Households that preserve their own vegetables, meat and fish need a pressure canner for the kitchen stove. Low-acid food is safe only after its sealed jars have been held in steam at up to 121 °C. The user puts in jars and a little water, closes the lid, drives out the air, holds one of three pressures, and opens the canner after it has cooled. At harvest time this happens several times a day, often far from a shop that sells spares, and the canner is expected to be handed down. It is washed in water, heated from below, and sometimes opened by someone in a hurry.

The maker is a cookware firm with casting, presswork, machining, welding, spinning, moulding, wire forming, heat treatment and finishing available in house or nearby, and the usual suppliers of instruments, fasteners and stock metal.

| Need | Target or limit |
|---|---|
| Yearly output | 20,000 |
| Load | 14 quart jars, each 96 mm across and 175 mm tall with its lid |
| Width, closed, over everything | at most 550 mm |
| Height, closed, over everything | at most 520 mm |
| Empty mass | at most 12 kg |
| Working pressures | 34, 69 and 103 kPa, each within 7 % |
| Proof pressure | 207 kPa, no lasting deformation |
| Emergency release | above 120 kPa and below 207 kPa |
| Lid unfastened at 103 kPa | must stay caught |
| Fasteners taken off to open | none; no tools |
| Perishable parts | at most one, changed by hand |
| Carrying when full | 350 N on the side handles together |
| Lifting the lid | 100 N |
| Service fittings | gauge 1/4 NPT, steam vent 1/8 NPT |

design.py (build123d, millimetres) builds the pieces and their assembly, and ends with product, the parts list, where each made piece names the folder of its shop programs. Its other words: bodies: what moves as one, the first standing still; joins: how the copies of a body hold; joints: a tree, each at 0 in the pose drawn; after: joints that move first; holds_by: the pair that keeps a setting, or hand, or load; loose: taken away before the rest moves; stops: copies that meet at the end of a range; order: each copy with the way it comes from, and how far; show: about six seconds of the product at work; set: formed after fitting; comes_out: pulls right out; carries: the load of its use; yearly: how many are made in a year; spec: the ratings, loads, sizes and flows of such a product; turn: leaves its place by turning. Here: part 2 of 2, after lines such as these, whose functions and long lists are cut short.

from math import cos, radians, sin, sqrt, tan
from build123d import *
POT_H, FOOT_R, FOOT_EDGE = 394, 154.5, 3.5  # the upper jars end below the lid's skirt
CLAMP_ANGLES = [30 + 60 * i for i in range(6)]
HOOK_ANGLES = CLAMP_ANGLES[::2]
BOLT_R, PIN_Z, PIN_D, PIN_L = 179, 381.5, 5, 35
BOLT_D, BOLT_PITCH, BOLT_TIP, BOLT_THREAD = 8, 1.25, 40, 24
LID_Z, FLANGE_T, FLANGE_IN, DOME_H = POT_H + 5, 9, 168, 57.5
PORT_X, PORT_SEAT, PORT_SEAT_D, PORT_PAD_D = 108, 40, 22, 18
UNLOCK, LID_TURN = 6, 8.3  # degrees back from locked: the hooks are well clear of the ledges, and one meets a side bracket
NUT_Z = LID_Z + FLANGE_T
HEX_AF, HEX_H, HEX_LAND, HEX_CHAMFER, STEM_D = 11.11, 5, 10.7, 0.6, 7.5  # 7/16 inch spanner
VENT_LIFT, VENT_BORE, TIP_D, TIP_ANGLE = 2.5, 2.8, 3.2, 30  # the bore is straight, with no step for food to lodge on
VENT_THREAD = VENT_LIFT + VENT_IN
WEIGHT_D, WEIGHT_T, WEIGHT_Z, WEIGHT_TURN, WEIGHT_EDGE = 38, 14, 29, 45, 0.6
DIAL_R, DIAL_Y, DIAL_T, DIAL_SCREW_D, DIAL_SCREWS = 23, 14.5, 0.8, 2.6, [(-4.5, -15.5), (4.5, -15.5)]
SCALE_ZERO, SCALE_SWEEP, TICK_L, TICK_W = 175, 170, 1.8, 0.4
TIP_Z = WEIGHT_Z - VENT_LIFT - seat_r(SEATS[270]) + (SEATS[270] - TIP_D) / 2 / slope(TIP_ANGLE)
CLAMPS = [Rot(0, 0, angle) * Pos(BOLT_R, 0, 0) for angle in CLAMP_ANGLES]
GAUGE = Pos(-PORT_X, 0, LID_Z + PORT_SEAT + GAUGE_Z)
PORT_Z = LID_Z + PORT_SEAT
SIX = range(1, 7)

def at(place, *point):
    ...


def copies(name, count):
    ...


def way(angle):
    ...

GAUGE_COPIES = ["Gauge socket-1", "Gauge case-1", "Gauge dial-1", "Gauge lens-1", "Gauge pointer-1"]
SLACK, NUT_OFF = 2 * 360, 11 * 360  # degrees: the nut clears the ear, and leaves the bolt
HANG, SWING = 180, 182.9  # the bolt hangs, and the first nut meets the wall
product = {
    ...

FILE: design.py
    "joints": [
        *[{"name": f"swing {i}", "type": "hinge", "on": "pot", "moves": f"bolt {i}", "at": at(clamp, 0, 0, PIN_Z), "axis": way(angle + 90),
           "range": [0, SWING], "after": {f"screw {i}": SLACK}, "holds_by": [f"Washer-{i}", "Lid-1"]} for i, clamp, angle in zip(SIX, CLAMPS, CLAMP_ANGLES)],
        *[{"name": f"screw {i}", "type": "screw", "on": f"bolt {i}", "moves": f"nut {i}", "at": at(clamp, 0, 0, NUT_Z), "axis": [0, 0, 1],
           "pitch": BOLT_PITCH, "range": [0, NUT_OFF], "comes_out": True} for i, clamp in zip(SIX, CLAMPS)],
        # The lid lifts only when its hooks are off the ledges, and then turns all round; friction on the cone keeps its turn
        {"name": "cover", "type": "turn-slide", "on": "pot", "moves": "lid", "at": [0, 0, LID_Z], "axis": [0, 0, 1], "range": {"slide": [0, 80], "turn": [0, LID_TURN]}, "comes_out": True, "holds_by": "hand",
         "after": {**{f"screw {i}": SLACK for i in SIX}, **{f"swing {i}": HANG for i in SIX}, "cover.turn": UNLOCK}},
        # Steam lifts and rocks the weight; for 5 or 10 psi it is taken off and set on another socket
        {"name": "lift", "type": "slide", "on": "lid", "moves": "weight", "at": [PORT_X, 0, PORT_Z + WEIGHT_Z], "axis": [0, 0, 1], "range": [0, 20], "loose": True},
        {"name": "reading", "type": "hinge", "on": "lid", "moves": "pointer", "at": at(GAUGE, 0, -DIAL_Y, 0), "axis": [0, 1, 0], "range": [0, SCALE_SWEEP], "holds_by": "load"},
    ],
    "stops": [
        *[{"joint": f"swing {i}", "at": 0, "between": [f"Swing bolt-{i}", "Lid-1"]} for i in SIX],
        *[{"joint": f"screw {i}", "at": 0, "between": [f"Washer-{i}", "Lid-1"]} for i in SIX],
        {"joint": "cover.turn", "at": 0, "between": ["Hook-1", "Pot-1"]},
        {"joint": "cover.turn", "at": LID_TURN, "between": ["Hook-2", "Side bracket-2"]},
        {"joint": "lift", "at": 0, "between": ["Regulator weight-1", "Vent pipe-1"]},
    ],
    "order": [
        {"put": ["Pot-1"]},
        *[step for i, angle in zip(SIX, CLAMP_ANGLES) for step in (
            {"put": [f"Swing bolt-{i}"], "from": way(angle), "travel": 25},
            {"put": [f"Pivot pin-{i}"], "from": way(angle + 90), "travel": 45})],  # pressed in flush with the square face of its boss
        *[step for i, out in ((1, 0), (2, 180)) for step in (
            {"put": [f"Side bracket-{i}"], "from": way(out), "travel": 20},
            {"put": [f"Bracket screw-{2 * i - 1}", f"Bracket screw-{2 * i}"], "from": way(out), "travel": 20},
            {"group": f"grip {i}", "steps": [{"put": [f"Side grip-{i}"]}, {"put": [f"Grip sleeve-{i}"], "from": [0, 1, 0], "travel": 90}]},
            {"put": [f"@grip {i}"], "from": [0, 0, 1], "travel": 30},
            {"put": [f"Grip rod-{i}"], "from": [0, 1, 0], "travel": 110},
            {"put": [f"Dome nut-{2 * i - 1}"], "from": way(out - 90), "travel": 15},
            {"put": [f"Dome nut-{2 * i}"], "from": way(out + 90), "travel": 15})],
        {"put": ["Rack-1"], "from": [0, 0, 1], "travel": POT_H},
        {"put": ["Rack-2"], "from": [0, 0, 1], "travel": POT_H},
        # The top handle and the wing nuts are moulded round their metal, not pushed on
        {"group": "handle", "steps": [{"put": copies("Handle leg", 2)}, {"put": ["Top handle-1"], "from": [0, 0, 1], "travel": 10}]},
        {"group": "cover", "steps": [
            {"put": ["Lid-1"]},
            {"put": ["@handle"], "from": [0, 0, 1], "travel": 20},
            {"put": copies("Handle screw", 2), "path": [[0, 0, 14], [0, -40, 0]]},  # driven under the handle with a short-arm key
            {"put": ["Vent pipe-1"], "from": [0, 0, 1], "travel": 20},
            {"put": GAUGE_COPIES, "from": [0, 0, 1], "travel": 20},
            {"put": ["Overpressure plug-1"], "from": [0, 0, -1], "travel": 20}]},
        {"put": ["@cover"], "from": [0, 0, 1], "travel": 40},
        *[{"put": [name], "from": way(angle + 90), "travel": 15} for name, angle in zip(copies("Hook", 3), HOOK_ANGLES)],
        {"put": copies("Hook screw", 3), "from": [0, 0, 1], "travel": 20},
        *[step for i in SIX for step in (
            {"group": f"knob {i}", "steps": [{"put": [f"Nut insert-{i}"]}, {"put": [f"Wing nut-{i}"], "from": [0, 0, 1], "travel": 30},
                                             {"put": [f"Washer-{i}"], "from": [0, 0, -1], "travel": 10}]},
            {"put": [f"@knob {i}"], "from": [0, 0, 1], "travel": 20})],
        {"put": ["Regulator weight-1"], "from": [0, 0, 1], "travel": 20},
    ],
    "carries": [{"on": ["Rack-2"], "newtons": 200}],  # 14 full quart jars: all on the lower rack, seven on the upper
    "spec": {
        "grams": 11200,
        "use": "kitchen: steam, and washed in water",
        "celsius": [0, 121],
        "mates": [["Lid-1", "1/4 NPT"], ["Lid-1", "1/8 NPT"]],
        "loads": [{"in": "Pot-1", "bar": 2.07}, {"in": "Lid-1", "bar": 2.07},  # the proof pressure, past the plug's release
                  *[{"on": name, "newtons": 175, "way": [0, 0, 1]} for name in copies("Side grip", 2)],
                  {"on": "Top handle-1", "newtons": 100, "way": [0, 0, 1]},
                  {"on": "Swing bolt-1", "newtons": 2800, "way": [0, 0, 1]}],
        "flows": [{"of": "steam", "bar": 1.03, "in": [PORT_X, 0, PORT_Z + VENT_LIFT - VENT_THREAD + 2], "out": [PORT_X + STEM_D / 2 - 0.3, 0, PORT_Z + VENT_LIFT + TIP_Z - 1.7],
                   "open": {"lift": 3}, "shut": {"lift": 0}}],
    },
    "show": [
        {"move": {"reading": SCALE_SWEEP / 2}, "seconds": 1},
        {"move": {"lift": 1.5}, "seconds": 0.25},
        {"move": {"lift": 0}, "seconds": 0.25},
        {"move": {"reading": 0}, "seconds": 0.7},
        {"move": {f"screw {i}": SLACK for i in SIX}, "seconds": 1.2},
        {"move": {f"swing {i}": HANG for i in SIX}, "seconds": 1.2},
        {"move": {"cover.turn": UNLOCK}, "seconds": 0.5},
        {"move": {"cover.slide": 80}, "seconds": 1},
    ],
}
